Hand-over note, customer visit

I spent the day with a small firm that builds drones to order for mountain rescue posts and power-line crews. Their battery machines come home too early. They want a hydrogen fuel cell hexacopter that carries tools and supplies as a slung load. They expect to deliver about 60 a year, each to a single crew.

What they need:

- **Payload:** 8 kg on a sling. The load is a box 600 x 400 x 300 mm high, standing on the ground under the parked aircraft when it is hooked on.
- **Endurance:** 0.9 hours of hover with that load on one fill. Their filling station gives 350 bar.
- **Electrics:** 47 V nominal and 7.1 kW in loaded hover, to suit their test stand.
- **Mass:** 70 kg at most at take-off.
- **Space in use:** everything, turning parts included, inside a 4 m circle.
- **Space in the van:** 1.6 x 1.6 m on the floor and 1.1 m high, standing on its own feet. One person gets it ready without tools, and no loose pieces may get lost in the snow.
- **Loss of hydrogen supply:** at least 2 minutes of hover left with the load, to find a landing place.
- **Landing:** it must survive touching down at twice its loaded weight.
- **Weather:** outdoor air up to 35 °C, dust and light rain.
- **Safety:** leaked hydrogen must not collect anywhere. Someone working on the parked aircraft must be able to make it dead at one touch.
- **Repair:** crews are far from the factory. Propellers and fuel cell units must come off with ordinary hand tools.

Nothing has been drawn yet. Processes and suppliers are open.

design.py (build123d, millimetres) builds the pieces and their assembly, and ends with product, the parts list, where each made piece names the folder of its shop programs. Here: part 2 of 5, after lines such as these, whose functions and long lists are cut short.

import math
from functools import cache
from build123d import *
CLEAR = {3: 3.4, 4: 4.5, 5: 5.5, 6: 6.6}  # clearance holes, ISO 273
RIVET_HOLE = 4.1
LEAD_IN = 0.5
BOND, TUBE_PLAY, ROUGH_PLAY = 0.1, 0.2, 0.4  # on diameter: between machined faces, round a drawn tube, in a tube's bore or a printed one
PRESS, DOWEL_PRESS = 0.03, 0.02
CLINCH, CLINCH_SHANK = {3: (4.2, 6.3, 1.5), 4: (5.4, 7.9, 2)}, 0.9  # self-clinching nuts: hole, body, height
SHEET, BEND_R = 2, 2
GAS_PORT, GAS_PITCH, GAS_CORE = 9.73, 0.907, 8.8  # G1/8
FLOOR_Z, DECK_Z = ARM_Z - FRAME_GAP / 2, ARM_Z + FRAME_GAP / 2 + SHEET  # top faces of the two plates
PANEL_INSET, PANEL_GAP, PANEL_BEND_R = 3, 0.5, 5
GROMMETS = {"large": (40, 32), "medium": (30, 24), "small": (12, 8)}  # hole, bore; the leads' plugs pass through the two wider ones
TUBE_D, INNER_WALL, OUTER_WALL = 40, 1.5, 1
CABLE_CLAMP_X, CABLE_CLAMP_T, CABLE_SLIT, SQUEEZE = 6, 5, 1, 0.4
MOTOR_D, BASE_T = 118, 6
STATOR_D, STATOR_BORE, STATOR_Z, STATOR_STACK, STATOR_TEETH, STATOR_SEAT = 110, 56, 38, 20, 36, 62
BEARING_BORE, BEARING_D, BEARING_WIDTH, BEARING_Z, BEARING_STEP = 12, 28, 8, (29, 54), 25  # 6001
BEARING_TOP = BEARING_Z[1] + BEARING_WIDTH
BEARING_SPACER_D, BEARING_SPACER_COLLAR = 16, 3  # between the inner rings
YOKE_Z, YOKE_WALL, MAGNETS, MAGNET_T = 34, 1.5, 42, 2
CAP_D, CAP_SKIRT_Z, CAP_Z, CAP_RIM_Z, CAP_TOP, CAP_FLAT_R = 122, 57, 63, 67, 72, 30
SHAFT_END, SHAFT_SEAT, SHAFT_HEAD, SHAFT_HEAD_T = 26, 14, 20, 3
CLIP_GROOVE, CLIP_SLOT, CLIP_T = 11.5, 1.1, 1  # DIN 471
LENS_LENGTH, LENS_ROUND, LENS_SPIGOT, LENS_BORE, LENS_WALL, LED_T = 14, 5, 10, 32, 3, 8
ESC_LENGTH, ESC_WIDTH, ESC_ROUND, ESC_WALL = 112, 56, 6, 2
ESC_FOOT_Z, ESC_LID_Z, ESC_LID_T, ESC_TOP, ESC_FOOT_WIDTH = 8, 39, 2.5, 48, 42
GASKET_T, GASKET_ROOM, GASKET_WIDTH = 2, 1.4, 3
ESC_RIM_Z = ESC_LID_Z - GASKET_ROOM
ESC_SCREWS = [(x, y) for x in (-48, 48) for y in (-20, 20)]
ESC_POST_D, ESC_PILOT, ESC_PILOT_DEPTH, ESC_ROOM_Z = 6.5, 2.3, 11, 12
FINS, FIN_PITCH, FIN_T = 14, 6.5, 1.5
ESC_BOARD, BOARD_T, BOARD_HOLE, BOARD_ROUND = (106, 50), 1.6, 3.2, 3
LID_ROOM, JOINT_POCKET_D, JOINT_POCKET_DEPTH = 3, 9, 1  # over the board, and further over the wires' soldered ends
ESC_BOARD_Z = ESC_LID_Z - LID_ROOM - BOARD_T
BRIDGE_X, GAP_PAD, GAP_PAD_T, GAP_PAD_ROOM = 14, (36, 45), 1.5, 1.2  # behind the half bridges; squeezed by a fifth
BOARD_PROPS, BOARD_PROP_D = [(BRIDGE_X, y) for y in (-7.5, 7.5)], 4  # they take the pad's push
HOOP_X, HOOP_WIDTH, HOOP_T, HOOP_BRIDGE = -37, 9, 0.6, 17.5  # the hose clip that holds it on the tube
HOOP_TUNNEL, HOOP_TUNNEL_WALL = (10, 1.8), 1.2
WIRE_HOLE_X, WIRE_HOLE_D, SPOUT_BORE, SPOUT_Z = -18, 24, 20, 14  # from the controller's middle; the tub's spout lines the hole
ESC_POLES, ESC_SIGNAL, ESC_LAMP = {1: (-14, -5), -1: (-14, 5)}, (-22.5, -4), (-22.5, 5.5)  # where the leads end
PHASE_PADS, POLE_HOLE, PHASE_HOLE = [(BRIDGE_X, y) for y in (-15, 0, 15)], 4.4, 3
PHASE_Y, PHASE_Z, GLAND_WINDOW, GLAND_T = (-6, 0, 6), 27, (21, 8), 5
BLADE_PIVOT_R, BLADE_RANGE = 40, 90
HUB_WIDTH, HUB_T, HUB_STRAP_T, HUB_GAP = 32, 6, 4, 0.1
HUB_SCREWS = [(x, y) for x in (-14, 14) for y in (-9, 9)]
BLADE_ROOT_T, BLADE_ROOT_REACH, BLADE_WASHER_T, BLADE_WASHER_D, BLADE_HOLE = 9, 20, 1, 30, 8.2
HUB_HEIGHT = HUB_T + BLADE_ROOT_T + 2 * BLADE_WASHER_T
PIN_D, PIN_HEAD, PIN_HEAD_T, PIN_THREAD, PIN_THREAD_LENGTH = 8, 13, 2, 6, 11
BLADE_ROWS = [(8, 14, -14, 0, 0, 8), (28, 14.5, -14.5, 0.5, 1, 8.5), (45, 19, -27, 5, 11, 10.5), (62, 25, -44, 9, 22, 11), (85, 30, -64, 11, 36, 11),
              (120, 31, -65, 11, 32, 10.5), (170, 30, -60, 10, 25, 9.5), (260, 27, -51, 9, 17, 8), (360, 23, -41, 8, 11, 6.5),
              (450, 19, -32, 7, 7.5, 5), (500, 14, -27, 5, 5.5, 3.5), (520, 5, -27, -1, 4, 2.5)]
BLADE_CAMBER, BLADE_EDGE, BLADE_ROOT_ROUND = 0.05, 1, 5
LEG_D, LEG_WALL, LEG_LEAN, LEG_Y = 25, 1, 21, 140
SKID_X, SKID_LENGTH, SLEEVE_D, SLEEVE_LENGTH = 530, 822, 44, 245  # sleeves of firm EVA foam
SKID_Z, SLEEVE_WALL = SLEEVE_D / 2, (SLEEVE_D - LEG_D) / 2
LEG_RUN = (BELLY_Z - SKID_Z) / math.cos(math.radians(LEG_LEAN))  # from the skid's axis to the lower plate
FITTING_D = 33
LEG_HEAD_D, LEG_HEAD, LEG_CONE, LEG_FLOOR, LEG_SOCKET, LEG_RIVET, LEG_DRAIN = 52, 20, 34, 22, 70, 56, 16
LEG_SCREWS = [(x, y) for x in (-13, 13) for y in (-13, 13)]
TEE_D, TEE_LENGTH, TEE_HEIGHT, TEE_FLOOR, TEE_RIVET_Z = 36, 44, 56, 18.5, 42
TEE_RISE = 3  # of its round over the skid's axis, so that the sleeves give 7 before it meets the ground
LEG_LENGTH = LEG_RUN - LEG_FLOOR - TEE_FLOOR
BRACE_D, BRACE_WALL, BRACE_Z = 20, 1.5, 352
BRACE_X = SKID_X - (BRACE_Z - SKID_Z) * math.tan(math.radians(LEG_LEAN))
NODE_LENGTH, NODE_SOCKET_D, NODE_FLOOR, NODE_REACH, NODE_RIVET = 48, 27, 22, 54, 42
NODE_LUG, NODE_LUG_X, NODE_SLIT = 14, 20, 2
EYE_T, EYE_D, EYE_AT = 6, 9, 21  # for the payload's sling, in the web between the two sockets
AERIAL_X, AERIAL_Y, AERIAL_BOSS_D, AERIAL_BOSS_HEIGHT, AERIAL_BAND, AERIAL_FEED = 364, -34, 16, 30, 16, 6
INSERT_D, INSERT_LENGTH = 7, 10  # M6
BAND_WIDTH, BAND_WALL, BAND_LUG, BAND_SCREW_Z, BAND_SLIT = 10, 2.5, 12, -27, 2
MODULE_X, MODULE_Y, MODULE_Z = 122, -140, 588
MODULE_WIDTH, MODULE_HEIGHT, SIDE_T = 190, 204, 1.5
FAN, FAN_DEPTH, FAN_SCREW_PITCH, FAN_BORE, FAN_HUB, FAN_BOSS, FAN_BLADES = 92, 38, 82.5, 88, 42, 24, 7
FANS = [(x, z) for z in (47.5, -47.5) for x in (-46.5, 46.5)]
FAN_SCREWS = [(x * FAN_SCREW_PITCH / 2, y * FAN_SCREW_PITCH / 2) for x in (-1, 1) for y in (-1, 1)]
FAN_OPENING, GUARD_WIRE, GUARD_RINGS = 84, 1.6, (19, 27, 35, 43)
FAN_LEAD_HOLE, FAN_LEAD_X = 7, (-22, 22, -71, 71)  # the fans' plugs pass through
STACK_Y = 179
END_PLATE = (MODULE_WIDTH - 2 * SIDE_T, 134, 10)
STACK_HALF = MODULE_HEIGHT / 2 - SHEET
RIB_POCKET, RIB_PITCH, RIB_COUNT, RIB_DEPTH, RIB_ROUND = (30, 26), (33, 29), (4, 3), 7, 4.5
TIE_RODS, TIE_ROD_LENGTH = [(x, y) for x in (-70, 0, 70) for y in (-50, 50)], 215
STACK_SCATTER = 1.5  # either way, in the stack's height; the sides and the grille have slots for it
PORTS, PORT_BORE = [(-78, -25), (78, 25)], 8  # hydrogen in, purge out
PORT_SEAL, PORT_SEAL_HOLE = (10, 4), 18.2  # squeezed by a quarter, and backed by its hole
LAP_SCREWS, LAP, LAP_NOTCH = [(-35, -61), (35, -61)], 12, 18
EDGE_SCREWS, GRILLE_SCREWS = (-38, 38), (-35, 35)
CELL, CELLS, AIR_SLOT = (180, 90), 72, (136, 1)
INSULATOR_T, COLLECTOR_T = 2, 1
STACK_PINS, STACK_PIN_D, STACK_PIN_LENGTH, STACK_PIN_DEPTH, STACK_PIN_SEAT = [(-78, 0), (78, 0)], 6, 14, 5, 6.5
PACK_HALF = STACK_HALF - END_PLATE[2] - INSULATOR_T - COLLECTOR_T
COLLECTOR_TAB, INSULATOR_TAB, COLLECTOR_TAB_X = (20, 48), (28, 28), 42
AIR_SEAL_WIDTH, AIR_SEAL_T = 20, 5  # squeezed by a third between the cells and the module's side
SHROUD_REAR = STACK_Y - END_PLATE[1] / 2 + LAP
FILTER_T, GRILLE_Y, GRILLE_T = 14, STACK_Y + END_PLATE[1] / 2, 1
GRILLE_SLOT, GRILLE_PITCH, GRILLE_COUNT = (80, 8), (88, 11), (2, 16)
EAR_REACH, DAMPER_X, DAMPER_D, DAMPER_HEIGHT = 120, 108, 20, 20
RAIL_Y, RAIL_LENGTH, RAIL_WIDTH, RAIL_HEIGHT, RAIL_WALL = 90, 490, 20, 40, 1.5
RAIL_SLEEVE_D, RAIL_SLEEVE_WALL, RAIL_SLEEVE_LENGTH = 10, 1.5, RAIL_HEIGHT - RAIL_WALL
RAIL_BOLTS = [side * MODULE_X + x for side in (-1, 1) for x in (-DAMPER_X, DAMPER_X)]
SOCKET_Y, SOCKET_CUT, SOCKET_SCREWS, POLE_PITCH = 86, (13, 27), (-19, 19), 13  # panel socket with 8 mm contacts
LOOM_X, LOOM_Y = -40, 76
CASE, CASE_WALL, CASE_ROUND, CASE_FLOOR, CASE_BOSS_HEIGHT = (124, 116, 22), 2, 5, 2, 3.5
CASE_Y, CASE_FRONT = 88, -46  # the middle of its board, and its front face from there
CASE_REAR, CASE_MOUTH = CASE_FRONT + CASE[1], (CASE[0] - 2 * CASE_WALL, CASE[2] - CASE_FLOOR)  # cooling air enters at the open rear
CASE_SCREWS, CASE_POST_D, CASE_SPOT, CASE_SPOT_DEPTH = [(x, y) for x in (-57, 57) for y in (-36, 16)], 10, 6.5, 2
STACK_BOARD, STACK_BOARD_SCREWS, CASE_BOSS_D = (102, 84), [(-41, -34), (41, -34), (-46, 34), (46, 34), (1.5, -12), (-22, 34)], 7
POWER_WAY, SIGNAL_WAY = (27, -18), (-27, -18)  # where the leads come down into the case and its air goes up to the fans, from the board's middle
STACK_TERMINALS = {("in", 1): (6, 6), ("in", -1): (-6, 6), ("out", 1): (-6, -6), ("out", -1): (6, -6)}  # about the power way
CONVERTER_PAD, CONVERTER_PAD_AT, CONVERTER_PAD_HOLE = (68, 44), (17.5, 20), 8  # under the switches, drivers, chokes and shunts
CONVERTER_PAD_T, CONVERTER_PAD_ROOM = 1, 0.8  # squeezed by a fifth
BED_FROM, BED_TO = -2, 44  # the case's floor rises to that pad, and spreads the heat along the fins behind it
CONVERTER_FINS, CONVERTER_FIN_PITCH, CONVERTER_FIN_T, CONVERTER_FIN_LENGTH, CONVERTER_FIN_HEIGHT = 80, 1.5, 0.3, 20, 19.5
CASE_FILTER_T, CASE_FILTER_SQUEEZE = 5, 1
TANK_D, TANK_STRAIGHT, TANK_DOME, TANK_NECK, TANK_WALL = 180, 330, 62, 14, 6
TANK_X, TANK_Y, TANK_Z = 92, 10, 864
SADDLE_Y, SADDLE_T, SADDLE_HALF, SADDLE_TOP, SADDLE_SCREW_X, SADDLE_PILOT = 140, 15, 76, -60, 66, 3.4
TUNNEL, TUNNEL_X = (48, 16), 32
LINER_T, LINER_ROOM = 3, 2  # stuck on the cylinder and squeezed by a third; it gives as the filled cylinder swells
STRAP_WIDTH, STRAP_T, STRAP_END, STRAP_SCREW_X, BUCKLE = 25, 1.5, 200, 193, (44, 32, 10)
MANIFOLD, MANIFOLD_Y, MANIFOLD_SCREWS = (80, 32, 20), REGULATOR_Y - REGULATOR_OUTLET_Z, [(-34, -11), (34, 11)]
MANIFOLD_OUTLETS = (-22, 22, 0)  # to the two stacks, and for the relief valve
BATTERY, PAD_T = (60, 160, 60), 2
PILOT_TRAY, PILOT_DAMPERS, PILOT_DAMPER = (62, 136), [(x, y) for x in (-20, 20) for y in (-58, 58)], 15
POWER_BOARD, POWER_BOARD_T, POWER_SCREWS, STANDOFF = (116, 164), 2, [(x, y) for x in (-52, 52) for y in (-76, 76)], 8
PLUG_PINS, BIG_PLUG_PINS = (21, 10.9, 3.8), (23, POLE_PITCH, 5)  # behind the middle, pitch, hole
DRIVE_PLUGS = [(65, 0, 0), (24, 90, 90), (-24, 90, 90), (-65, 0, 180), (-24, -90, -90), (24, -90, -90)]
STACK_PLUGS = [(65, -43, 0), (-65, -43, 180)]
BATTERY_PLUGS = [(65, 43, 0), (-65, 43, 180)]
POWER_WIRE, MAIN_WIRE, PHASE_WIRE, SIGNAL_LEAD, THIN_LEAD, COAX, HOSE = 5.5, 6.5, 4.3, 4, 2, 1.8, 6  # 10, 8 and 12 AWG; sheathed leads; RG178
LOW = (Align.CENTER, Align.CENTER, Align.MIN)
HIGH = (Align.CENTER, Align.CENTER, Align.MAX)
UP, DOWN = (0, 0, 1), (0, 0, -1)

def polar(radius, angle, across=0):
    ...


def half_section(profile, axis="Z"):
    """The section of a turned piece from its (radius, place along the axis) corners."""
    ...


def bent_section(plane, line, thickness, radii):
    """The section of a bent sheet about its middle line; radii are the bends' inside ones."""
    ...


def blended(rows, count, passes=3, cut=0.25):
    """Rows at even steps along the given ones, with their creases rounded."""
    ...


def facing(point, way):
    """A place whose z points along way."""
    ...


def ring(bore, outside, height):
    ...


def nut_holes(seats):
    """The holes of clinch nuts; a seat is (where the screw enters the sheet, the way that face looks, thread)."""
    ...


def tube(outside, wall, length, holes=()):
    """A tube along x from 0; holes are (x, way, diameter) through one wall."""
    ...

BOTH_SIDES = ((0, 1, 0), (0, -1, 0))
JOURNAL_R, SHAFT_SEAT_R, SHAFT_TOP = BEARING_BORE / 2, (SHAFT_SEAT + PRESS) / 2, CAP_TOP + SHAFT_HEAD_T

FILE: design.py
SHAFT_PROFILE = [(0, SHAFT_END), (JOURNAL_R - LEAD_IN, SHAFT_END), (JOURNAL_R, SHAFT_END + LEAD_IN), (JOURNAL_R, BEARING_Z[0] - CLIP_SLOT), (CLIP_GROOVE / 2, BEARING_Z[0] - CLIP_SLOT),
                 (CLIP_GROOVE / 2, BEARING_Z[0]), (JOURNAL_R, BEARING_Z[0]), (JOURNAL_R, BEARING_TOP), (SHAFT_SEAT_R - 0.3, BEARING_TOP), (SHAFT_SEAT_R, BEARING_TOP + 0.6),
                 (SHAFT_SEAT_R, CAP_TOP), (SHAFT_HEAD / 2, CAP_TOP), (SHAFT_HEAD / 2, SHAFT_TOP - LEAD_IN), (SHAFT_HEAD / 2 - LEAD_IN, SHAFT_TOP), (0, SHAFT_TOP)]


@cache
def make_rotor_shaft():
    with BuildPart() as shaft:
        revolve(half_section(SHAFT_PROFILE), Axis.Z)
    return shaft.part


BEARING_SPACER_LENGTH = BEARING_Z[1] - BEARING_Z[0] - BEARING_WIDTH
BEARING_SPACER_BORE, BEARING_SPACER_RIM = BEARING_BORE + TUBE_PLAY, BEARING_STEP - 2 * LEAD_IN
BEARING_SPACER_NECK = (BEARING_SPACER_LENGTH - BEARING_SPACER_COLLAR) / 2


@cache
def make_bearing_spacer():
    """It backs the upper inner ring on the lower one as the shaft goes in, so that no force crosses the balls; its collar keeps it in line until then."""
    with BuildPart() as spacer:
        with Locations((0, 0, BEARING_SPACER_NECK)):
            Cylinder(BEARING_SPACER_RIM / 2, BEARING_SPACER_COLLAR, align=LOW)
        chamfer(spacer.edges().filter_by(GeomType.CIRCLE), LEAD_IN)
        Cylinder(BEARING_SPACER_D / 2, BEARING_SPACER_LENGTH, align=LOW)
        Hole(BEARING_SPACER_BORE / 2)
        chamfer(spacer.edges().filter_by(GeomType.CIRCLE).group_by(SortBy.RADIUS)[0], LEAD_IN)
    return spacer.part


LENS_SPIGOT_R = TUBE_D / 2 - OUTER_WALL - ROUGH_PLAY / 2


@cache
def make_lamp_lens():
    with BuildPart() as lens:
        Cylinder(TUBE_D / 2, LENS_LENGTH, align=LOW)
        fillet(lens.edges().group_by(Axis.Z)[-1], LENS_ROUND)
        Cylinder(LENS_SPIGOT_R, LENS_SPIGOT, align=HIGH)
        chamfer(lens.edges().group_by(Axis.Z)[0], LEAD_IN)
        with Locations((0, 0, LENS_LENGTH - LENS_WALL)):
            Cylinder(LENS_BORE / 2, LENS_LENGTH + LENS_SPIGOT, align=HIGH, mode=Mode.SUBTRACT)
    return lens.part


SADDLE_R, SPOUT_R = (TUBE_D + BOND) / 2, (WIRE_HOLE_D - ROUGH_PLAY) / 2


def tub_body(wall=0, foot=ESC_FOOT_Z):
    """The tub's outside, or with a wall the room in it."""
    knee = TUBE_D / 2
    with BuildPart() as body:
        for z in (foot, knee + wall / 2, ESC_RIM_Z):
            flare = (ESC_WIDTH - ESC_FOOT_WIDTH) / 2 * max(knee + wall / 4 - z, 0) / (knee - ESC_FOOT_Z)
            with BuildSketch(Plane.XY.offset(z)):
                RectangleRounded(ESC_LENGTH - 2 * wall, ESC_WIDTH - 2 * (wall + flare), ESC_ROUND - wall)
        loft(ruled=True)
        Cylinder(SADDLE_R + wall, ESC_LENGTH, rotation=(0, 90, 0), mode=Mode.SUBTRACT)
    return body.part


def hose_clip_loop(grow):
    """Drawn tight round the tube and over the bridge in the controller's tub."""
    low, high = TUBE_D / 2 + grow, SADDLE_R + ESC_WALL + grow
    turn = math.degrees(math.acos(HOOP_BRIDGE / (SADDLE_R + ESC_WALL)))
    leave = turn - math.degrees(math.acos(low / high))
    with BuildSketch(Plane.YZ) as outline:
        with BuildLine():
            Line(polar(low, leave), polar(high, turn))
            ThreePointArc(polar(high, turn), (0, high), polar(high, 180 - turn))
            Line(polar(high, 180 - turn), polar(low, 180 - leave))
            ThreePointArc(polar(low, 180 - leave), (0, -low), polar(low, leave))
        make_face()
    return outline.sketch


@cache
def make_controller_tub():
    """The speed controller's lower half: a closed saddle, bedded on the tube in sealant, with a tunnel for the hose clip."""
    with BuildPart() as posts:
        for places, diameter in ((ESC_SCREWS, ESC_POST_D), (BOARD_PROPS, BOARD_PROP_D)):
            with Locations(*[(x, y, ESC_BOARD_Z) for x, y in places]):
                Cylinder(diameter / 2, ESC_BOARD_Z - ESC_FOOT_Z, align=HIGH)
        add(tub_body(), mode=Mode.INTERSECT)
    with BuildPart() as roof:
        extrude(hose_clip_loop(HOOP_TUNNEL[1] + HOOP_TUNNEL_WALL), HOOP_TUNNEL[0] / 2 + HOOP_TUNNEL_WALL, both=True)
        split(bisect_by=Plane.XY.offset(ESC_FOOT_Z))
        Cylinder(SADDLE_R, ESC_LENGTH, rotation=(0, 90, 0), mode=Mode.SUBTRACT)
    with BuildSketch(Plane.YZ) as bridge:
        Circle(SADDLE_R + ESC_WALL)
        with Locations((0, ESC_ROOM_Z)):  # both ends are blunt
            Rectangle(2 * HOOP_BRIDGE, ESC_WIDTH, align=(Align.CENTER, Align.MIN), mode=Mode.INTERSECT)
    with BuildPart() as tunnel:
        extrude(hose_clip_loop(HOOP_TUNNEL[1]), HOOP_TUNNEL[0] / 2, both=True)
        extrude(bridge.sketch, HOOP_TUNNEL[0] / 2, both=True, mode=Mode.SUBTRACT)
    with BuildPart() as tub:
        add(tub_body())
        with Locations((WIRE_HOLE_X, 0, SPOUT_Z)):
            Cylinder(SPOUT_R, SADDLE_R + ESC_WALL / 2 - SPOUT_Z, align=LOW)
        add(tub_body(ESC_WALL, ESC_ROOM_Z), mode=Mode.SUBTRACT)
        add(posts.part)
        with Locations((HOOP_X, 0)):
            add(roof.part)
            add(tunnel.part, mode=Mode.SUBTRACT)
        with Locations(*[(x, y, ESC_BOARD_Z) for x, y in ESC_SCREWS]):
            Hole(ESC_PILOT / 2, ESC_PILOT_DEPTH)
        with Locations((WIRE_HOLE_X, 0)):
            Hole(SPOUT_BORE / 2)
        with BuildSketch(Plane.YZ.offset(ESC_LENGTH / 2)):  # the phase wires leave here
            with Locations((0, PHASE_Z)):
                SlotOverall(*GLAND_WINDOW)
        extrude(amount=-ESC_WALL, mode=Mode.SUBTRACT)
    return tub.part


@cache
def make_wire_gland():
    """Pressed into the tub's window, it seals on the three phase wires and holds them."""
    with BuildPart() as gland:
        with BuildSketch():
            SlotOverall(*[size + 2 * SQUEEZE for size in GLAND_WINDOW])
            with Locations(*[(y, 0) for y in PHASE_Y]):
                Circle((PHASE_WIRE - SQUEEZE) / 2, mode=Mode.SUBTRACT)
        extrude(amount=GLAND_T)
    return gland.part


@cache
def make_lid_gasket():
    with BuildPart() as gasket:
        with BuildSketch():
            RectangleRounded(ESC_LENGTH, ESC_WIDTH, ESC_ROUND)
            offset(amount=-GASKET_WIDTH, mode=Mode.SUBTRACT)
        extrude(amount=GASKET_T)
    return gasket.part


def gap_pad_outline():
    with BuildSketch() as outline:
        with Locations((BRIDGE_X, 0)):
            RectangleRounded(*GAP_PAD, BOARD_ROUND)
        with Locations(*PHASE_PADS):
            Circle(JOINT_POCKET_D / 2, mode=Mode.SUBTRACT)
    return outline.sketch


@cache
def make_controller_lid():
    """Its bosses clamp the board on the tub's posts, and its pedestal bears on the gap pad."""
    with BuildPart() as lid:
        with BuildSketch():
            RectangleRounded(ESC_LENGTH, ESC_WIDTH, ESC_ROUND)
        extrude(amount=ESC_LID_T)
        with GridLocations(FIN_PITCH, 0, FINS, 1):
            Box(FIN_T, ESC_WIDTH, ESC_TOP - ESC_LID_Z, align=LOW)
        extrude(gap_pad_outline(), LID_ROOM - GAP_PAD_ROOM, dir=DOWN)
        with Locations(*PHASE_PADS, *ESC_POLES.values()):
            Cylinder(JOINT_POCKET_D / 2, JOINT_POCKET_DEPTH, align=LOW, mode=Mode.SUBTRACT)
        with Locations(*ESC_SCREWS):
            Cylinder(ESC_POST_D / 2, LID_ROOM, align=HIGH)
            Hole(CLEAR[3] / 2)
    return lid.part


def flat_board(size, thickness, holes, wire_holes=()):
    with BuildPart() as board:
        with BuildSketch():
            RectangleRounded(*size, BOARD_ROUND)
            with Locations(*holes):
                Circle(BOARD_HOLE / 2, mode=Mode.SUBTRACT)
            for places, diameter in wire_holes:
                with Locations(*places):
                    Circle(diameter / 2, mode=Mode.SUBTRACT)
        extrude(amount=thickness)
    return board.part


@cache
def make_speed_board():
    return flat_board(ESC_BOARD, BOARD_T, ESC_SCREWS, [(ESC_POLES.values(), POLE_HOLE), (PHASE_PADS, PHASE_HOLE)])


@cache
def make_gap_pad():
    with BuildPart() as pad:
        extrude(gap_pad_outline(), GAP_PAD_T)
    return pad.part


# ================================================================ propeller
HUB_PIVOTS = [(BLADE_PIVOT_R, 0), (-BLADE_PIVOT_R, 0)]
HUB_BLOCK = 2 * BLADE_PIVOT_R - HUB_WIDTH - 2 * HUB_GAP
HUB_RECESS = (SHAFT_HEAD + BOND / 2, SHAFT_HEAD_T + 0.5)


@cache
def make_propeller_hub():
    with BuildPart() as hub:
        with BuildSketch():
            SlotCenterToCenter(2 * BLADE_PIVOT_R, HUB_WIDTH)
        extrude(amount=HUB_T)
        Box(HUB_BLOCK, HUB_WIDTH, HUB_HEIGHT, align=LOW)  # a folded blade stops on this
        with Locations(*HUB_SCREWS):
            Hole(CLEAR[4] / 2)
        with Locations(*HUB_PIVOTS):
            Hole(PIN_D / 2)
            Cylinder(PIN_HEAD / 2 + 0.5, PIN_HEAD_T, align=LOW, mode=Mode.SUBTRACT)
        Cylinder(HUB_RECESS[0] / 2, HUB_RECESS[1], align=LOW, mode=Mode.SUBTRACT)
    return hub.part


@cache
def make_hub_strap():
    with BuildPart() as strap:
        with BuildSketch():
            SlotCenterToCenter(2 * BLADE_PIVOT_R, HUB_WIDTH)
        extrude(amount=HUB_STRAP_T)
        with Locations(*HUB_SCREWS):
            Hole(CLEAR[4] / 2)
        with Locations(*HUB_PIVOTS):
            Hole(PIN_D / 2)
    return strap.part


PIN_SEAT_R, PIN_RUN_R, PIN_SHOULDER = (PIN_D + PRESS) / 2, PIN_D / 2 - 0.025, HUB_HEIGHT + HUB_STRAP_T - 1.5
PIN_TOP = PIN_SHOULDER + PIN_THREAD_LENGTH
PIN_NECK_R, PIN_NECK = PIN_THREAD / 2 - 0.7, 1.6
PIN_PROFILE = [(0, 0.2), (PIN_HEAD / 2, 0.2), (PIN_HEAD / 2, PIN_HEAD_T), (PIN_SEAT_R, PIN_HEAD_T), (PIN_SEAT_R, HUB_T - 0.3), (PIN_RUN_R, HUB_T), (PIN_RUN_R, PIN_SHOULDER - 0.3),
               (PIN_RUN_R - 0.3, PIN_SHOULDER), (PIN_NECK_R, PIN_SHOULDER), (PIN_NECK_R, PIN_SHOULDER + PIN_NECK), (PIN_THREAD / 2, PIN_SHOULDER + PIN_NECK),
               (PIN_THREAD / 2, PIN_TOP - 0.7), (PIN_THREAD / 2 - 0.7, PIN_TOP), (0, PIN_TOP)]


@cache
def make_blade_pin():
    with BuildPart() as pin:
        revolve(half_section(PIN_PROFILE), Axis.Z)
    return pin.part


def blade_rows():
    return blended(BLADE_ROWS, 36, cut=0.2)


def aerofoil(row, hand, count=9):
    """(y, z of the middle line, half thickness) from the leading edge to the trailing one."""
    _, lead, trail, z, fall, thick = row
    shares = [(1 - math.cos(math.pi * k / count)) / 2 for k in range(count + 1)]
    return [(hand * (lead + (trail - lead) * s), z - fall * s + 4 * BLADE_CAMBER * (lead - trail - 28) * s * (1 - s),
             1.3 * (thick - BLADE_EDGE / 2) * math.sqrt(s) * (1 - s) + BLADE_EDGE / 2 * math.sqrt(s)) for s in shares]


def blade_section(row, hand):
    foil, skins = aerofoil(row, hand), []
    for side in (1, -1):
        points = [Vector(row[0], y, z + side * half) for y, z, half in foil]
        nose = Vector(0, 0, side) * foil[1][2]
        skins.append(Edge.make_spline(points, [nose, (points[-1] - points[-2]) * 0.3], parameters=list(range(len(points))), scale=False))
    return Face(Wire([skins[0], Edge.make_line(skins[0] @ 1, skins[1] @ 1), skins[1]]))


def blade(hand):
    """hand 1 turns anticlockwise. Carbon skins on a foam core, with a solid neck and root."""
    half = HUB_WIDTH / 2
    with BuildPart() as part:
        loft([blade_section(row, hand) for row in blade_rows()])
        with BuildSketch():
            with BuildLine():
                FilletPolyline((0, half), (BLADE_ROOT_REACH, half), (BLADE_ROOT_REACH, -half), (0, -half), radius=BLADE_ROOT_ROUND)
                ThreePointArc((0, -half), (-half, 0), (0, half))
            make_face()
        extrude(amount=BLADE_ROOT_T / 2, both=True)
        Hole(BLADE_HOLE / 2)
    return part.part


@cache
def make_anticlockwise_blade():
    return blade(1)


@cache
def make_clockwise_blade():
    return blade(-1)


# ================================================================ landing gear
LEG_BORE_R = (LEG_D + TUBE_PLAY) / 2
LEG_STOCK_TOP = 11  # the head is turned this far past the plate, then cut to the lean
LEG_SOCKET_PROFILE = [(LEG_DRAIN / 2, LEG_STOCK_TOP), (LEG_HEAD_D / 2, LEG_STOCK_TOP), (LEG_HEAD_D / 2, -LEG_HEAD), (FITTING_D / 2, -LEG_CONE), (FITTING_D / 2, 1 - LEG_SOCKET),
                      (FITTING_D / 2 - 1, -LEG_SOCKET), (LEG_BORE_R + LEAD_IN, -LEG_SOCKET), (LEG_BORE_R, LEAD_IN - LEG_SOCKET), (LEG_BORE_R, -LEG_FLOOR), (LEG_DRAIN / 2, -LEG_FLOOR)]
LEG_SCREW_DEPTH = 11


@cache
def make_leg_socket():
    with BuildPart() as socket:
        revolve(half_section(LEG_SOCKET_PROFILE), Axis.Z)
        seat = Plane.XY.rotated((0, LEG_LEAN, 0))
        split(bisect_by=seat, keep=Keep.BOTTOM)
        with Locations(seat):
            with Locations(*LEG_SCREWS):
                Hole(4 / 2, LEG_SCREW_DEPTH)
        with Locations(facing((0, 0, -LEG_RIVET), (0, 1, 0))):
            Hole(RIVET_HOLE / 2)
    return socket.part


@cache
def make_skid_tee():
    with BuildPart() as tee:
        with BuildSketch(Plane.XZ):
            with Locations((0, TEE_RISE)):
                Circle(TEE_D / 2)
                Rectangle(TEE_D, TEE_D / 2, align=(Align.CENTER, Align.MIN))
        extrude(amount=TEE_LENGTH / 2, both=True)
        Cylinder(FITTING_D / 2, TEE_HEIGHT, align=LOW)
        with Locations((0, 0, TEE_HEIGHT)):
            Hole(LEG_BORE_R, TEE_HEIGHT - TEE_FLOOR)
        Cylinder(LEG_BORE_R, TEE_LENGTH, rotation=(90, 0, 0), mode=Mode.SUBTRACT)
        chamfer([e for e in tee.edges().filter_by(GeomType.CIRCLE) if abs(e.radius - LEG_BORE_R) < 0.01 and abs(e.arc_center.Z - TEE_FLOOR) > 0.1], LEAD_IN)
        for z in (0, TEE_RIVET_Z):
            with Locations(facing((0, 0, z), (-1, 0, 0))):
                Cylinder(RIVET_HOLE / 2, FITTING_D, align=LOW, mode=Mode.SUBTRACT)
    return tee.part


NODE_RUN = (BRACE_Z - SKID_Z) / math.cos(math.radians(LEG_LEAN))
LEG_TUBE_HOLES = [(TEE_RIVET_Z - TEE_FLOOR, UP, RIVET_HOLE)] + [(run - TEE_FLOOR, way, RIVET_HOLE) for run in (NODE_RUN, LEG_RUN - LEG_RIVET) for way in BOTH_SIDES]
SKID_HOLES = [(SKID_LENGTH / 2 + y, (0, 0, 1), RIVET_HOLE) for y in (-LEG_Y, LEG_Y)]
CROSS_BRACE_LENGTH, SIDE_BRACE_LENGTH = 2 * (BRACE_X - NODE_FLOOR), 2 * (LEG_Y - NODE_FLOOR)


def brace_holes(length):
    return [(x, (0, 0, -1), RIVET_HOLE) for x in (NODE_RIVET - NODE_FLOOR, length - NODE_RIVET + NODE_FLOOR)]


@cache
def make_leg():
    return tube(LEG_D, LEG_WALL, LEG_LENGTH, LEG_TUBE_HOLES)


@cache
def make_skid():
    return tube(LEG_D, LEG_WALL, SKID_LENGTH, SKID_HOLES)


@cache
def make_skid_sleeve():
    return tube(SLEEVE_D, SLEEVE_WALL, SLEEVE_LENGTH)


@cache
def make_cross_brace():
    return tube(BRACE_D, BRACE_WALL, CROSS_BRACE_LENGTH, brace_holes(CROSS_BRACE_LENGTH))


@cache
def make_side_brace():
    return tube(BRACE_D, BRACE_WALL, SIDE_BRACE_LENGTH, brace_holes(SIDE_BRACE_LENGTH))


LEANING = Rot(0, -LEG_LEAN, 0)  # z runs up a right-hand leg


def brace_clamp(hand):
    """A slit sleeve on the leg, with sockets for the cross brace and the side brace; a rivet keeps it from creeping along the leg."""
    ways = [(-1, 0, 0), (0, hand, 0)]
    with BuildPart() as clamp:
        with BuildSketch(Plane(LEANING)):
            Circle(FITTING_D / 2)
        extrude(amount=NODE_LENGTH / 2, both=True)
        with BuildSketch(Plane(LEANING * Rot(90, 0, 0))):
            with Locations((NODE_LUG_X - 4, 0)):
                RectangleRounded(20, 16, 5)
        extrude(amount=NODE_LUG / 2, both=True)
        for way in ways:
            with Locations(facing((0, 0, 0), way)):
                Cylinder(NODE_SOCKET_D / 2, NODE_REACH, align=LOW)
        with BuildSketch():
            Polygon(*[(0, 0), (0, hand * NODE_REACH), (-NODE_REACH, 0)][::hand], align=None)
            with Locations((-EYE_AT, hand * EYE_AT)):
                Circle(EYE_D / 2, mode=Mode.SUBTRACT)
        extrude(amount=EYE_T / 2, both=True)
        for way in ways:
            with Locations(facing(Vector(way) * NODE_REACH, way)):
                CounterSinkHole((BRACE_D + ROUGH_PLAY) / 2, BRACE_D / 2 + 1, NODE_REACH - NODE_FLOOR, 90)
            with Locations(Vector(way) * NODE_RIVET):
                Cylinder(RIVET_HOLE / 2, NODE_SOCKET_D, align=HIGH, mode=Mode.SUBTRACT)
        with Locations(facing((0, 0, 0), (0, -hand, 0))):
            Cylinder(RIVET_HOLE / 2, FITTING_D, align=LOW, mode=Mode.SUBTRACT)
        with Locations(LEANING):
            Hole((LEG_D + ROUGH_PLAY) / 2)
            Box(FITTING_D, NODE_SLIT, NODE_LENGTH, align=(Align.MIN, Align.CENTER, Align.CENTER), mode=Mode.SUBTRACT)
        with Locations(LEANING * facing((NODE_LUG_X, 0, 0), (0, 1, 0))):
            Hole(CLEAR[4] / 2, NODE_LUG / 2)
    return clamp.part


@cache
def make_right_brace_clamp():
    return brace_clamp(1)


@cache
def make_left_brace_clamp():
    return brace_clamp(-1)


@cache
def make_aerial_clamp():
    with BuildPart() as clamp:
        with BuildSketch(Plane.YZ):
            Circle(TUBE_D / 2 + BAND_WALL)
            with Locations((0, BAND_SCREW_Z + 3)):
                RectangleRounded(BAND_LUG, 16, 2)
            with Locations((AERIAL_Y / 2, 0)):
                Rectangle(-AERIAL_Y, AERIAL_BOSS_D)
        extrude(amount=BAND_WIDTH / 2, both=True)
        with Locations((0, AERIAL_Y)):
            Cylinder(AERIAL_BOSS_D / 2, AERIAL_BOSS_HEIGHT)
            Hole(INSERT_D / 2)
        with Locations(facing((0, AERIAL_Y, 0), (0, -1, 0))):
            Cylinder(AERIAL_FEED / 2, AERIAL_BOSS_D, align=LOW, mode=Mode.SUBTRACT)
        Cylinder((TUBE_D + ROUGH_PLAY) / 2, AERIAL_BAND, rotation=(0, 90, 0), mode=Mode.SUBTRACT)
        Box(AERIAL_BAND, BAND_SLIT, TUBE_D, align=HIGH, mode=Mode.SUBTRACT)
        with Locations(facing((0, 0, BAND_SCREW_Z), (0, 1, 0))):
            Hole(CLEAR[3] / 2, BAND_LUG)
    return clamp.part


# ================================================================ fuel cell module
EDGE_SCREW_DEPTH = 11
EDGE_TAPS = [((side * END_PLATE[0] / 2, y, -END_PLATE[2] / 2), (side, 0, 0)) for side in (-1, 1) for y in EDGE_SCREWS]
EDGE_TAPS += [((x, END_PLATE[1] / 2, -END_PLATE[2] / 2), (0, 1, 0)) for x in GRILLE_SCREWS]

def end_plate(upper):
    """Its outer, ribbed face is z = 0 and the cells lie below."""
    with BuildPart() as plate:
        Box(*END_PLATE, align=HIGH)
        with BuildSketch():
            with GridLocations(*RIB_PITCH, *RIB_COUNT):
                RectangleRounded(*RIB_POCKET, RIB_ROUND)
        extrude(amount=-RIB_DEPTH, mode=Mode.SUBTRACT)
        with Locations(*TIE_RODS):
            Hole((CLEAR[5] if upper else 5) / 2)
        with Locations(*LAP_SCREWS):
            Hole(4 / 2)
        with Locations(*[facing((x, y, -END_PLATE[2]), DOWN) for x, y in STACK_PINS]):  # blind, so that the pins are shut in
            Hole((STACK_PIN_D + BOND) / 2, STACK_PIN_SEAT)
        with Locations(*[facing(*tap) for tap in EDGE_TAPS]):
            Hole(4 / 2, EDGE_SCREW_DEPTH)
        if upper:
            with Locations(*PORTS):
                Hole(GAS_PORT / 2)
    return plate.part


@cache
def make_upper_end_plate():
    return end_plate(upper=True)


@cache
def make_lower_end_plate():
    return end_plate(upper=False)


COLLECTOR_LEAD = (COLLECTOR_TAB_X, -CELL[1] / 2 - COLLECTOR_TAB[1] + COLLECTOR_TAB[0] / 2)


def stack_sheet(tab, thickness, terminal):
    """A sheet of the cells' size, with a tab toward the fans."""
    with BuildPart() as sheet:
        with BuildSketch() as outline:
            Rectangle(*CELL)
            with Locations((COLLECTOR_TAB_X, -CELL[1] / 2)):
                Rectangle(*tab, align=(Align.CENTER, Align.MAX))
            fillet(outline.vertices(), 3)
        extrude(amount=thickness)
        with Locations(*PORTS):
            Hole(PORT_SEAL_HOLE / 2)
        with Locations(*STACK_PINS):
            Hole((STACK_PIN_D + ROUGH_PLAY) / 2)
        if terminal:
            with Locations(COLLECTOR_LEAD):
                Hole(CLEAR[6] / 2)
    return sheet.part


@cache
def make_insulator():
    return stack_sheet(INSULATOR_TAB, INSULATOR_T, terminal=False)


@cache
def make_collector():
    return stack_sheet(COLLECTOR_TAB, COLLECTOR_T, terminal=True)


SKIN_Z = STACK_HALF + SHEET / 2
SHROUD_LINE = [(SHROUD_REAR, SKIN_Z), (FAN_DEPTH + SHEET / 2, SKIN_Z), (FAN_DEPTH + SHEET / 2, -SKIN_Z), (CASE_Y + CASE_REAR, -SKIN_Z)]  # its floor is the case's lid
SHROUD_NUTS = [((x + u, FAN_DEPTH, z + v), (0, -1, 0), 4) for x, z in FANS for u, v in FAN_SCREWS]
SHROUD_NUTS += [((0, SOCKET_Y + y, MODULE_HEIGHT / 2), UP, 3) for y in SOCKET_SCREWS]
SHROUD_NUTS += [((x, CASE_Y + y, -MODULE_HEIGHT / 2), DOWN, 3) for x, y in CASE_SCREWS]


@cache
def make_shroud():
    with BuildPart() as shroud:
        extrude(bent_section(Plane.YZ, SHROUD_LINE, SHEET, [BEND_R] * 2), END_PLATE[0] / 2, both=True)
        with Locations((0, FAN_DEPTH + SHEET / 2)):  # the face laps over the sides, and leaves metal round the outer nuts
            Box(MODULE_WIDTH, SHEET, 2 * (STACK_HALF - 2 * BEND_R))
        with BuildSketch(Plane.XZ.offset(-FAN_DEPTH)):
            with Locations(*FANS):
                Circle(FAN_OPENING / 2)
            with Locations(*[(x, 0) for x in FAN_LEAD_X]):
                Circle(FAN_LEAD_HOLE / 2)
        extrude(amount=-SHEET, mode=Mode.SUBTRACT)
        with Locations(*[(x, STACK_Y + y) for x, y in LAP_SCREWS]):
            Hole(CLEAR[4] / 2)
        with Locations((LOOM_X, LOOM_Y, MODULE_HEIGHT / 2)):
            Hole(GROMMETS["medium"][0] / 2, SHEET)
        for (x, y), size in ((POWER_WAY, "large"), (SIGNAL_WAY, "medium")):
            with Locations((x, CASE_Y + y, -STACK_HALF)):
                Hole(GROMMETS[size][0] / 2, SHEET)
        with Locations(*[(x, STACK_Y + y, SKIN_Z) for x, y in TIE_RODS]):  # round the disc springs
            Box(LAP_NOTCH, LAP_NOTCH, SHEET, mode=Mode.SUBTRACT)
        with Locations((0, SOCKET_Y, SKIN_Z)):
            Box(*SOCKET_CUT, SHEET, mode=Mode.SUBTRACT)
        add(nut_holes(SHROUD_NUTS), mode=Mode.SUBTRACT)
    return shroud.part


SIDE_FROM, SIDE_TO = FAN_DEPTH + SHEET, GRILLE_Y + GRILLE_T
EDGE_SCREW_Z = STACK_HALF - END_PLATE[2] / 2


def edge_screw_holes(places):
    """Holes for the upper end plate's screws, and slots for the lower one's."""
    with BuildSketch() as holes:
        with Locations(*[(at, EDGE_SCREW_Z) for at in places]):
            Circle(CLEAR[4] / 2)
        with Locations(*[(at, -EDGE_SCREW_Z) for at in places]):
            SlotCenterToCenter(2 * STACK_SCATTER, CLEAR[4], rotation=90)
    return holes.sketch


def module_side_line(hand):
    x, z = hand * (MODULE_WIDTH - SIDE_T) / 2, (MODULE_HEIGHT - SIDE_T) / 2
    return [(x, -MODULE_HEIGHT / 2), (x, z), (hand * EAR_REACH, z)]


def module_side(hand):
    with BuildPart() as side:
        extrude(bent_section(Plane.XZ.offset(-SIDE_FROM), module_side_line(hand), SIDE_T, [BEND_R]), SIDE_TO - SIDE_FROM, dir=(0, 1, 0))
        with Locations(*[(hand * DAMPER_X, y - MODULE_Y) for y in (-RAIL_Y, RAIL_Y)]):
            Hole(CLEAR[6] / 2)
        with BuildSketch(Plane.YZ.offset(hand * MODULE_WIDTH / 2)):
            add(edge_screw_holes([STACK_Y + y for y in EDGE_SCREWS]))
        extrude(amount=-hand * SIDE_T, mode=Mode.SUBTRACT)
    return side.part


@cache
def make_right_module_side():
    return module_side(1)


@cache
def make_left_module_side():
    return module_side(-1)


GRILLE_HOLES = [(x, z) for x in GRILLE_SCREWS for z in (-EDGE_SCREW_Z, EDGE_SCREW_Z)]
AIR_WAY = 2 * (STACK_HALF - END_PLATE[2])  # between the end plates


@cache
def make_grille():
    with BuildPart() as grille:
        with BuildSketch():
            RectangleRounded(END_PLATE[0] - 2 * PANEL_GAP, MODULE_HEIGHT, 2)
            with GridLocations(*GRILLE_PITCH, *GRILLE_COUNT):
                SlotOverall(*GRILLE_SLOT, mode=Mode.SUBTRACT)
            add(edge_screw_holes(GRILLE_SCREWS), mode=Mode.SUBTRACT)
        extrude(amount=GRILLE_T)
    return grille.part


@cache
def make_air_filter():
    with BuildPart() as pad:
        Box(END_PLATE[0], AIR_WAY, FILTER_T, align=LOW)
    return pad.part


@cache
def make_air_seal():
    """It keeps the fans from drawing air past the cells."""
    with BuildPart() as strip:
        Box(AIR_WAY, AIR_SEAL_WIDTH, AIR_SEAL_T, align=LOW)
    return strip.part


CASE_BOARD_Z, CASE_POCKET_ROUND = CASE_FLOOR + CASE_BOSS_HEIGHT, 3.5
BED_Z = CASE_BOARD_Z - CONVERTER_PAD_ROOM
REARWARD = (Align.CENTER, Align.MIN)


def case_room(end=CASE_REAR + 2 * CASE_POCKET_ROUND):
    """The case's room, from its front wall to end; in full it runs out at the rear."""
    with BuildSketch() as room:
        with Locations((0, CASE_FRONT + CASE_WALL)):
            Rectangle(CASE_MOUTH[0], end - CASE_FRONT - CASE_WALL, align=REARWARD)
        for x, y in CASE_SCREWS:  # the front posts run into the corners
            depth = CASE_POST_D if y > 0 else 2 * CASE_POST_D
            with Locations((x + math.copysign(CASE_POST_D / 2, x), y + CASE_POST_D / 2)):
                Rectangle(2 * CASE_POST_D, depth, align=(Align.CENTER, Align.MAX), mode=Mode.SUBTRACT)
        fillet(room.vertices(), CASE_POCKET_ROUND)
    return room.sketch


def fin_seat():
    """The floor behind the bed; its corners are relieved, so that the fins stand against the bed's edge."""
    with BuildSketch() as seat:
        with Locations((0, BED_TO)):
            Rectangle(CASE_MOUTH[0], CASE_REAR + 2 * CASE_POCKET_ROUND - BED_TO, align=REARWARD)
            with GridLocations(CASE_MOUTH[0] - 2 * CASE_POCKET_ROUND, 0, 2, 1):
                Circle(CASE_POCKET_ROUND)
        fillet(seat.vertices().group_by(Axis.Y)[-1], CASE_POCKET_ROUND)
    return seat.sketch


@cache
def make_control_case():
    """The stack's fans draw outside air in at its rear, through filter and fins, over the board and up through both grommets."""
    with BuildPart() as case:
        with BuildSketch() as outline:
            with Locations((0, CASE_FRONT)):
                Rectangle(*CASE[:2], align=REARWARD)
            fillet(outline.vertices().group_by(Axis.Y)[0], CASE_ROUND)
        extrude(amount=CASE[2])
        for floor, hollow in ((BED_Z, case_room()), (CASE_FLOOR, case_room(BED_FROM)), (CASE_FLOOR, fin_seat())):
            with BuildSketch(Plane.XY.offset(floor)):
                add(hollow)
            extrude(amount=CASE[2], mode=Mode.SUBTRACT)
        with Locations(*STACK_BOARD_SCREWS):
            Cylinder(CASE_BOSS_D / 2, CASE_BOARD_Z, align=LOW)
            Hole(3 / 2)
        with Locations(*[facing((x, y, 0), DOWN) for x, y in CASE_SCREWS]):
            CounterBoreHole(CLEAR[3] / 2, CASE_SPOT / 2, CASE_SPOT_DEPTH)
    return case.part


@cache
def make_stack_board():
    return flat_board(STACK_BOARD, BOARD_T, STACK_BOARD_SCREWS, [([Vector(POWER_WAY) + Vector(at) for at in STACK_TERMINALS.values()], POLE_HOLE)])


@cache
def make_converter_pad():
    """Soft gap filler of 3 W/m K; it leads the converter's heat into the case's bed."""
    with BuildPart() as pad:
        with BuildSketch():
            RectangleRounded(*CONVERTER_PAD, BOARD_ROUND)
            with Locations(Vector(max(STACK_BOARD_SCREWS)) - Vector(CONVERTER_PAD_AT)):  # round the boss beside the switches
                Circle(CONVERTER_PAD_HOLE / 2, mode=Mode.SUBTRACT)
        extrude(amount=CONVERTER_PAD_T)
    return pad.part


@cache
def make_converter_fins():
    """A strip folded to a square wave; the first fin stands at x = 0, and air passes along y."""
    with BuildPart() as fins:
        with BuildSketch(Plane.XZ):
            with Locations(*[(k * CONVERTER_FIN_PITCH, CONVERTER_FIN_HEIGHT / 2) for k in range(CONVERTER_FINS)]):
                Rectangle(CONVERTER_FIN_T, CONVERTER_FIN_HEIGHT)
            crests = (CONVERTER_FIN_HEIGHT - CONVERTER_FIN_T / 2, CONVERTER_FIN_T / 2)
            with Locations(*[((k + 0.5) * CONVERTER_FIN_PITCH, crests[k % 2]) for k in range(CONVERTER_FINS - 1)]):
                Rectangle(CONVERTER_FIN_PITCH, CONVERTER_FIN_T)
        extrude(amount=CONVERTER_FIN_LENGTH, dir=(0, 1, 0))
    return fins.part


@cache
def make_case_filter():
    """Coarse open-cell foam, pushed into the case's mouth up to the fins; it keeps grit and spray out, and is plucked out to be washed."""
    with BuildPart() as pad:
        Box(*[size + 2 * CASE_FILTER_SQUEEZE for size in CASE_MOUTH], CASE_FILTER_T, align=LOW)
    return pad.part


@cache
def make_rail():
    with BuildPart() as rail:
        with BuildSketch(Plane.YZ):
            Rectangle(RAIL_WIDTH, RAIL_HEIGHT)
            Rectangle(RAIL_WIDTH - 2 * RAIL_WALL, RAIL_HEIGHT - 2 * RAIL_WALL, mode=Mode.SUBTRACT)
        extrude(amount=RAIL_LENGTH / 2, both=True)
        with Locations(*[(x, 0, RAIL_HEIGHT / 2) for x in RAIL_BOLTS]):
            CounterBoreHole(CLEAR[6] / 2, (RAIL_SLEEVE_D + TUBE_PLAY) / 2, RAIL_WALL)
    return rail.part


@cache
def make_rail_sleeve():
    """It takes a bolt's pull, which would crush the hollow rail."""
    return tube(RAIL_SLEEVE_D, RAIL_SLEEVE_WALL, RAIL_SLEEVE_LENGTH)


# ================================================================ gas and electrics
SADDLE_FOOT, SADDLE_PILOT_DEPTH = FLOOR_Z - TANK_Z, 14
SADDLE_PILOTS = [((x, SADDLE_FOOT, SADDLE_T / 2), (0, -1, 0)) for x in (-SADDLE_SCREW_X, SADDLE_SCREW_X)]


@cache
def make_saddle():
    """About the cylinder's axis, with y up; the arms' wires pass through its tunnels."""
    with BuildPart() as saddle:
        with BuildSketch():
            with Locations((0, SADDLE_FOOT)):
                Rectangle(2 * SADDLE_HALF, SADDLE_TOP - SADDLE_FOOT, align=(Align.CENTER, Align.MIN))
            Circle(TANK_D / 2 + LINER_ROOM, mode=Mode.SUBTRACT)
            with Locations((-TUNNEL_X, SADDLE_FOOT), (TUNNEL_X, SADDLE_FOOT)):
                RectangleRounded(TUNNEL[0], 2 * TUNNEL[1], 5, mode=Mode.SUBTRACT)
        extrude(amount=SADDLE_T)
        with Locations(*[facing(*pilot) for pilot in SADDLE_PILOTS]):
            Hole(SADDLE_PILOT / 2, SADDLE_PILOT_DEPTH)
    return saddle.part


STRAP_R = TANK_D / 2
STRAP_X, STRAP_TOP = TANK_X + STRAP_R + STRAP_T / 2, TANK_Z - DECK_Z + STRAP_R + STRAP_T / 2
STRAP_LINE = [(-STRAP_END, STRAP_T / 2), (-STRAP_X, STRAP_T / 2), (-STRAP_X, STRAP_TOP), (STRAP_X, STRAP_TOP), (STRAP_X, STRAP_T / 2), (STRAP_END, STRAP_T / 2)]
STRAP_RADII = [1, STRAP_R, STRAP_R, 1]


@cache
def make_cylinder_strap():
    """Webbing, drawn tight over both cylinders by its buckle; its steel end plates stay screwed down."""
    with BuildPart() as strap:
        extrude(bent_section(Plane.XZ, STRAP_LINE, STRAP_T, STRAP_RADII), STRAP_WIDTH / 2, both=True)
        with Locations((0, 0, STRAP_TOP + STRAP_T)):
            Box(*BUCKLE, align=HIGH)
        with Locations((-STRAP_SCREW_X, 0), (STRAP_SCREW_X, 0)):
            Hole(CLEAR[4] / 2)
    return strap.part


PORT_DEPTH = 9.5
MANIFOLD_PORTS = [((side * MANIFOLD[0] / 2, 0, MANIFOLD[2] / 2), (side, 0, 0)) for side in (1, -1)]
MANIFOLD_PORTS += [((x, 0, 0), DOWN) for x in MANIFOLD_OUTLETS] + [((0, 0, MANIFOLD[2]), UP)]


@cache
def make_manifold():
    with BuildPart() as block:
        Box(*MANIFOLD, align=LOW)
        with Locations(facing((0, 0, MANIFOLD[2] / 2), (1, 0, 0))):
            Hole(GAS_CORE / 2)
        with Locations(*[facing(*port) for port in MANIFOLD_PORTS]):
            Hole(GAS_PORT / 2, PORT_DEPTH)
        with Locations(*MANIFOLD_SCREWS):
            Hole(CLEAR[4] / 2)
    return block.part


@cache
def make_battery_pad():
    with BuildPart() as pad:
        with BuildSketch():
            RectangleRounded(BATTERY[0] - 4, BATTERY[1], 4)
        extrude(amount=PAD_T)
    return pad.part


@cache
def make_autopilot_tray():
    with BuildPart() as tray:
        with BuildSketch():
            RectangleRounded(*PILOT_TRAY, 10)
        extrude(amount=SHEET)
        with Locations(*PILOT_DAMPERS):
            Hole(CLEAR[4] / 2)
    return tray.part


@cache
def make_power_board():
    pins = [([Vector(x, y) + Vector(polar(-back, heading, side * pitch / 2)) for x, y, heading in rows for side in (1, -1)], diameter)
            for rows, (back, pitch, diameter) in ((DRIVE_PLUGS, PLUG_PINS), (STACK_PLUGS + BATTERY_PLUGS, BIG_PLUG_PINS))]
    return flat_board(POWER_BOARD, POWER_BOARD_T, POWER_SCREWS, pins)


# ================================================================ bought parts
def hexagon(across_flats):
    with BuildSketch() as flats:
        RegularPolygon(across_flats / 2, 6, major_radius=False)
    return flats.sketch


@cache
def screw(size, length, head_d, head_height, key, edge):
    with BuildPart() as part:
        revolve(half_section([(0, -length), (0.38 * size, -length), (size / 2, 0.12 * size - length), (size / 2, 0), (head_d / 2, 0),
                              (head_d / 2, head_height - edge), (head_d / 2 - edge, head_height), (0, head_height)]), Axis.Z)
        extrude(Pos(0, 0, head_height) * hexagon(key), -0.55 * head_height, mode=Mode.SUBTRACT)
    return part.part


def cap_screw(size, length):
    """ISO 4762"""
    head, key = {3: (5.5, 2.5), 4: (7, 3), 5: (8.5, 4), 6: (10, 5)}[size]
    return screw(size, length, head, size, key, 0.1 * size)


def button_screw(size, length):
    """ISO 7380"""
    head, key = {3: (5.7, 2), 4: (7.6, 2.5), 6: (10.5, 4)}[size]
    return screw(size, length, head, 0.55 * size, key, 0.4 * size)


@cache
def tapping_screw(size, length):
    with BuildPart() as part:
        revolve(half_section([(0, -length), (0.1 * size, -length), (size / 2, 0.8 * size - length), (size / 2, 0), (0.95 * size, 0),
                              (0.95 * size, 0.48 * size), (0.62 * size, 0.83 * size), (0, 0.83 * size)]), Axis.Z)
        with Locations((0, 0, 0.83 * size)):
            Box(size, 0.2 * size, 0.7 * size, mode=Mode.SUBTRACT)
            Box(0.2 * size, size, 0.7 * size, mode=Mode.SUBTRACT)
    return part.part


@cache
def lock_nut(size):
    """ISO 10511"""
    flats, metal, height = {3: (5.5, 2.4, 3.9), 4: (7, 3.2, 5), 5: (8, 4.7, 6.2), 6: (10, 5.2, 7)}[size]
    with BuildPart() as nut:
        extrude(hexagon(flats), metal)
        Cylinder(0.46 * flats, height, align=LOW)
        Hole(size / 2)
    return nut.part


@cache
def clinch_nut(size):
    hole, body, height = CLINCH[size]
    with BuildPart() as nut:
        Cylinder(body / 2, height, align=LOW)
        Cylinder(hole / 2, CLINCH_SHANK, align=HIGH)
        Hole(size / 2)
    return nut.part


@cache
def dowel(diameter, length):
    with BuildPart() as pin:
        Cylinder(diameter / 2, length, align=LOW)
        chamfer(pin.edges().filter_by(GeomType.CIRCLE), 0.1 * diameter)
    return pin.part


@cache
def blind_rivet(grip):
    with BuildPart() as rivet:
        revolve(half_section([(0, 0.6), (1.2, 0.6), (1.2, 1.7), (2.8, 1.4), (4.2, 0.6), (4.2, 0), (2, 0), (2, -grip - 0.2), (2.9, -grip - 1.4),
                              (2.1, -grip - 4), (1.6, -grip - 5.5), (0, -grip - 5.5)]), Axis.Z)
    return rivet.part


@cache
def o_ring(bore, cord):
    with BuildPart() as seal:
        Torus((bore + cord) / 2, cord / 2)
    return seal.part


@cache
def grommet(hole, bore):
    with BuildPart() as part:
        revolve(half_section([(bore / 2, 2), (hole / 2 + 1, 2), (hole / 2 + 2, 1), (hole / 2 + 2, 0), (hole / 2, 0), (hole / 2, -SHEET), (hole / 2 + 1.5, -SHEET),
                              (hole / 2 + 1.5, -SHEET - 0.5), (hole / 2, -SHEET - 2), (bore / 2, -SHEET - 2)]), Axis.Z)
    return part.part


def rounded_block(size, radius):
    with BuildPart() as block:
        Box(*size, align=LOW)
        fillet(block.edges().filter_by(Axis.Z), radius)
    return block.part


@cache
def make_bearing_inner_ring():
    return ring(BEARING_BORE, 17.1, BEARING_WIDTH)


@cache
def make_bearing_outer_ring():
    with BuildPart() as bearing:  # with its seals
        revolve(half_section([(8.6, 0.3), (12, 0.3), (12, 0), (BEARING_D / 2, 0), (BEARING_D / 2, BEARING_WIDTH), (12, BEARING_WIDTH),
                              (12, BEARING_WIDTH - 0.3), (8.6, BEARING_WIDTH - 0.3)]), Axis.Z)
    return bearing.part


@cache
def make_circlip():
    with BuildPart() as clip:
        with BuildSketch():
            with Locations((0, 0.4)):
                Circle(CLIP_GROOVE / 2 + 1.4)
            with Locations((0, -6.5)):
                RectangleRounded(10, 4, 1.2)
            Circle(CLIP_GROOVE / 2, mode=Mode.SUBTRACT)
            Rectangle(3.3, BEARING_BORE, align=(Align.CENTER, Align.MAX), mode=Mode.SUBTRACT)
            with Locations((-3.3, -6.8), (3.3, -6.8)):
                Circle(0.85, mode=Mode.SUBTRACT)
        extrude(amount=CLIP_T)
    return clip.part


COIL_R, COIL_OVER = (35, 51), 3


@cache
def make_stator():
    with BuildPart() as stator:
        with BuildSketch(Plane.XY.offset(STATOR_Z)):
            Circle(COIL_R[0] - 1)
            with PolarLocations(STATOR_D / 4, STATOR_TEETH):
                Rectangle(STATOR_D / 2 - 1, 3)
            with PolarLocations(STATOR_D / 2 - 1, STATOR_TEETH):
                Rectangle(1.8, 7)
            Circle(STATOR_BORE / 2, mode=Mode.SUBTRACT)
        extrude(amount=STATOR_STACK)
        with Locations((0, 0, STATOR_Z + STATOR_STACK / 2)):
            with PolarLocations(sum(COIL_R) / 2, STATOR_TEETH):
                Box(COIL_R[1] - COIL_R[0], 5.8, STATOR_STACK + 2 * COIL_OVER)
    return stator.part


@cache
def make_magnet_ring():
    with BuildPart() as rotor:
        with Locations((0, 0, YOKE_Z)):
            add(ring(MOTOR_D - 2 * YOKE_WALL, MOTOR_D, CAP_Z - YOKE_Z))
        with Locations((0, 0, STATOR_Z)):
            with PolarLocations(MOTOR_D / 2 - YOKE_WALL - MAGNET_T / 2 + 0.1, MAGNETS):
                Box(MAGNET_T + 0.2, 7, STATOR_STACK, align=LOW)
    return rotor.part


@cache
def make_hose_clip():
    with BuildPart() as band:
        extrude(hose_clip_loop(HOOP_T), HOOP_WIDTH / 2, both=True)
        extrude(hose_clip_loop(0), HOOP_WIDTH / 2, both=True, mode=Mode.SUBTRACT)
    return band.part


@cache
def make_hose_clip_worm():
    middle = -TUBE_D / 2 - HOOP_T - 3.5
    with BuildPart() as worm:
        with BuildSketch(Plane.YZ):
            with Locations((0, middle)):
                RectangleRounded(16, 10, 1.5)
        extrude(amount=HOOP_WIDTH / 2, both=True)
        with BuildSketch(Plane.XZ):
            with Locations((0, middle - 0.5)):
                add(hexagon(7))
        extrude(amount=14)
        extrude(hose_clip_loop(HOOP_T), HOOP_WIDTH, both=True, mode=Mode.SUBTRACT)
    return worm.part


@cache
def make_lamp_module():
    with BuildPart() as lamp:
        Cylinder((LENS_BORE - BOND) / 2, LED_T, align=LOW)
        with Locations((0, 0, LED_T)):  # reflector cups
            Cone(1.5, 4.5, 4, align=HIGH, mode=Mode.SUBTRACT)
            with PolarLocations(10, 6):
                Cone(1.5, 4.5, 4, align=HIGH, mode=Mode.SUBTRACT)
    return lamp.part


@cache
def make_tube_plug():
    with BuildPart() as plug:
        Cylinder(LEG_D / 2, 4, align=LOW)
        fillet(plug.edges().group_by(Axis.Z)[-1], 1.6)
        Cylinder(LEG_D / 2 - LEG_WALL + SQUEEZE, 13, align=HIGH)
        chamfer(plug.edges().group_by(Axis.Z)[0], 1)
        Cylinder(LEG_D / 2 - LEG_WALL - 2.5, 13, align=HIGH, mode=Mode.SUBTRACT)
    return plug.part


def aerial(profile):
    with BuildPart() as whip:
        revolve(half_section([(0, -10), (3, -10), (3, 0), *profile]), Axis.Z)
    return whip.part


@cache
def make_satellite_aerial():
    return aerial([(7, 0), (7, 66), (5, 70), (0, 70)])


@cache
def make_radio_aerial():
    return aerial([(6.5, 0), (6.5, 52), (7.5, 54), (7.5, 62), (4, 68), (3, 133), (2, 135), (0, 135)])


@cache
def make_fan_frame():
    """Its outlet face lies on z = 0 and the body below."""
    with BuildPart() as frame:
        with BuildSketch(Plane.XY, Plane.XY.offset(4 - FAN_DEPTH)):
            RectangleRounded(FAN, FAN, 4)
        extrude(amount=-4)
        Cylinder(FAN / 2 - 0.2, FAN_DEPTH, align=HIGH)
        with Locations(*FAN_SCREWS):
            Cylinder(4, FAN_DEPTH, align=HIGH)
            Hole(4.3 / 2)
        Hole(FAN_BORE / 2)
        Cylinder(FAN_BOSS / 2, 4, align=HIGH)
        Hole(3.5, 1)
        with PolarLocations((FAN_BORE + FAN_BOSS) / 4, 4, 45):
            Box((FAN_BORE - FAN_BOSS) / 2 + 2, 1.6, 4, align=HIGH)
    return frame.part


@cache
def make_fan_rotor():
    middle, tall = -FAN_DEPTH / 2 - 1.5, FAN_DEPTH - 10
    with BuildPart() as vane:
        for radius, lean, chord in ((FAN_HUB / 2 - 3, 55, 28), (FAN_BORE / 2, 33, 46)):
            with BuildSketch(Plane((radius, 0, middle), (0, *polar(1, lean)), (1, 0, 0))):
                Rectangle(chord, 1.4)
        loft()
        Cylinder(FAN_BORE / 2 - 1, 2 * FAN_DEPTH, mode=Mode.INTERSECT)
    with BuildPart() as rotor:
        with Locations((0, 0, -4.4)):
            Cylinder(FAN_HUB / 2, tall + 4, align=HIGH)
        with PolarLocations(0, FAN_BLADES):
            add(vane.part)
    return rotor.part


@cache
def make_fan_guard():
    with BuildPart() as guard:
        with BuildSketch():
            for radius in GUARD_RINGS[::-1]:
                Circle(radius + GUARD_WIRE / 2)
                Circle(radius - GUARD_WIRE / 2, mode=Mode.SUBTRACT)
            reach = math.hypot(*FAN_SCREWS[0])
            with PolarLocations((reach + GUARD_RINGS[0]) / 2, 4, 45):
                Rectangle(reach - GUARD_RINGS[0], GUARD_WIRE)
            with Locations(*FAN_SCREWS):
                Circle(3.9)
                Circle(CLEAR[4] / 2, mode=Mode.SUBTRACT)
        extrude(amount=GUARD_WIRE)
    return guard.part


@cache
def make_cell_pack():
    """Seventy-two open-cathode cells; air passes along y, hydrogen down one gallery and up the other."""
    with BuildPart() as pack:
        Box(*CELL, 2 * PACK_HALF)
        with BuildSketch(Plane.XZ):
            with GridLocations(0, 2 * PACK_HALF / (CELLS + 1), 1, CELLS):
                Rectangle(*AIR_SLOT)
        extrude(amount=CELL[1], both=True, mode=Mode.SUBTRACT)
        with Locations(*[(x, y, PACK_HALF) for x, y in PORTS]):
            Hole(PORT_BORE / 2, 2 * PACK_HALF - 3)
        with Locations(*[(x, y, z) for x, y in STACK_PINS for z in (-PACK_HALF, PACK_HALF)]):
            Hole((STACK_PIN_D + BOND) / 2, STACK_PIN_DEPTH)
    return pack.part
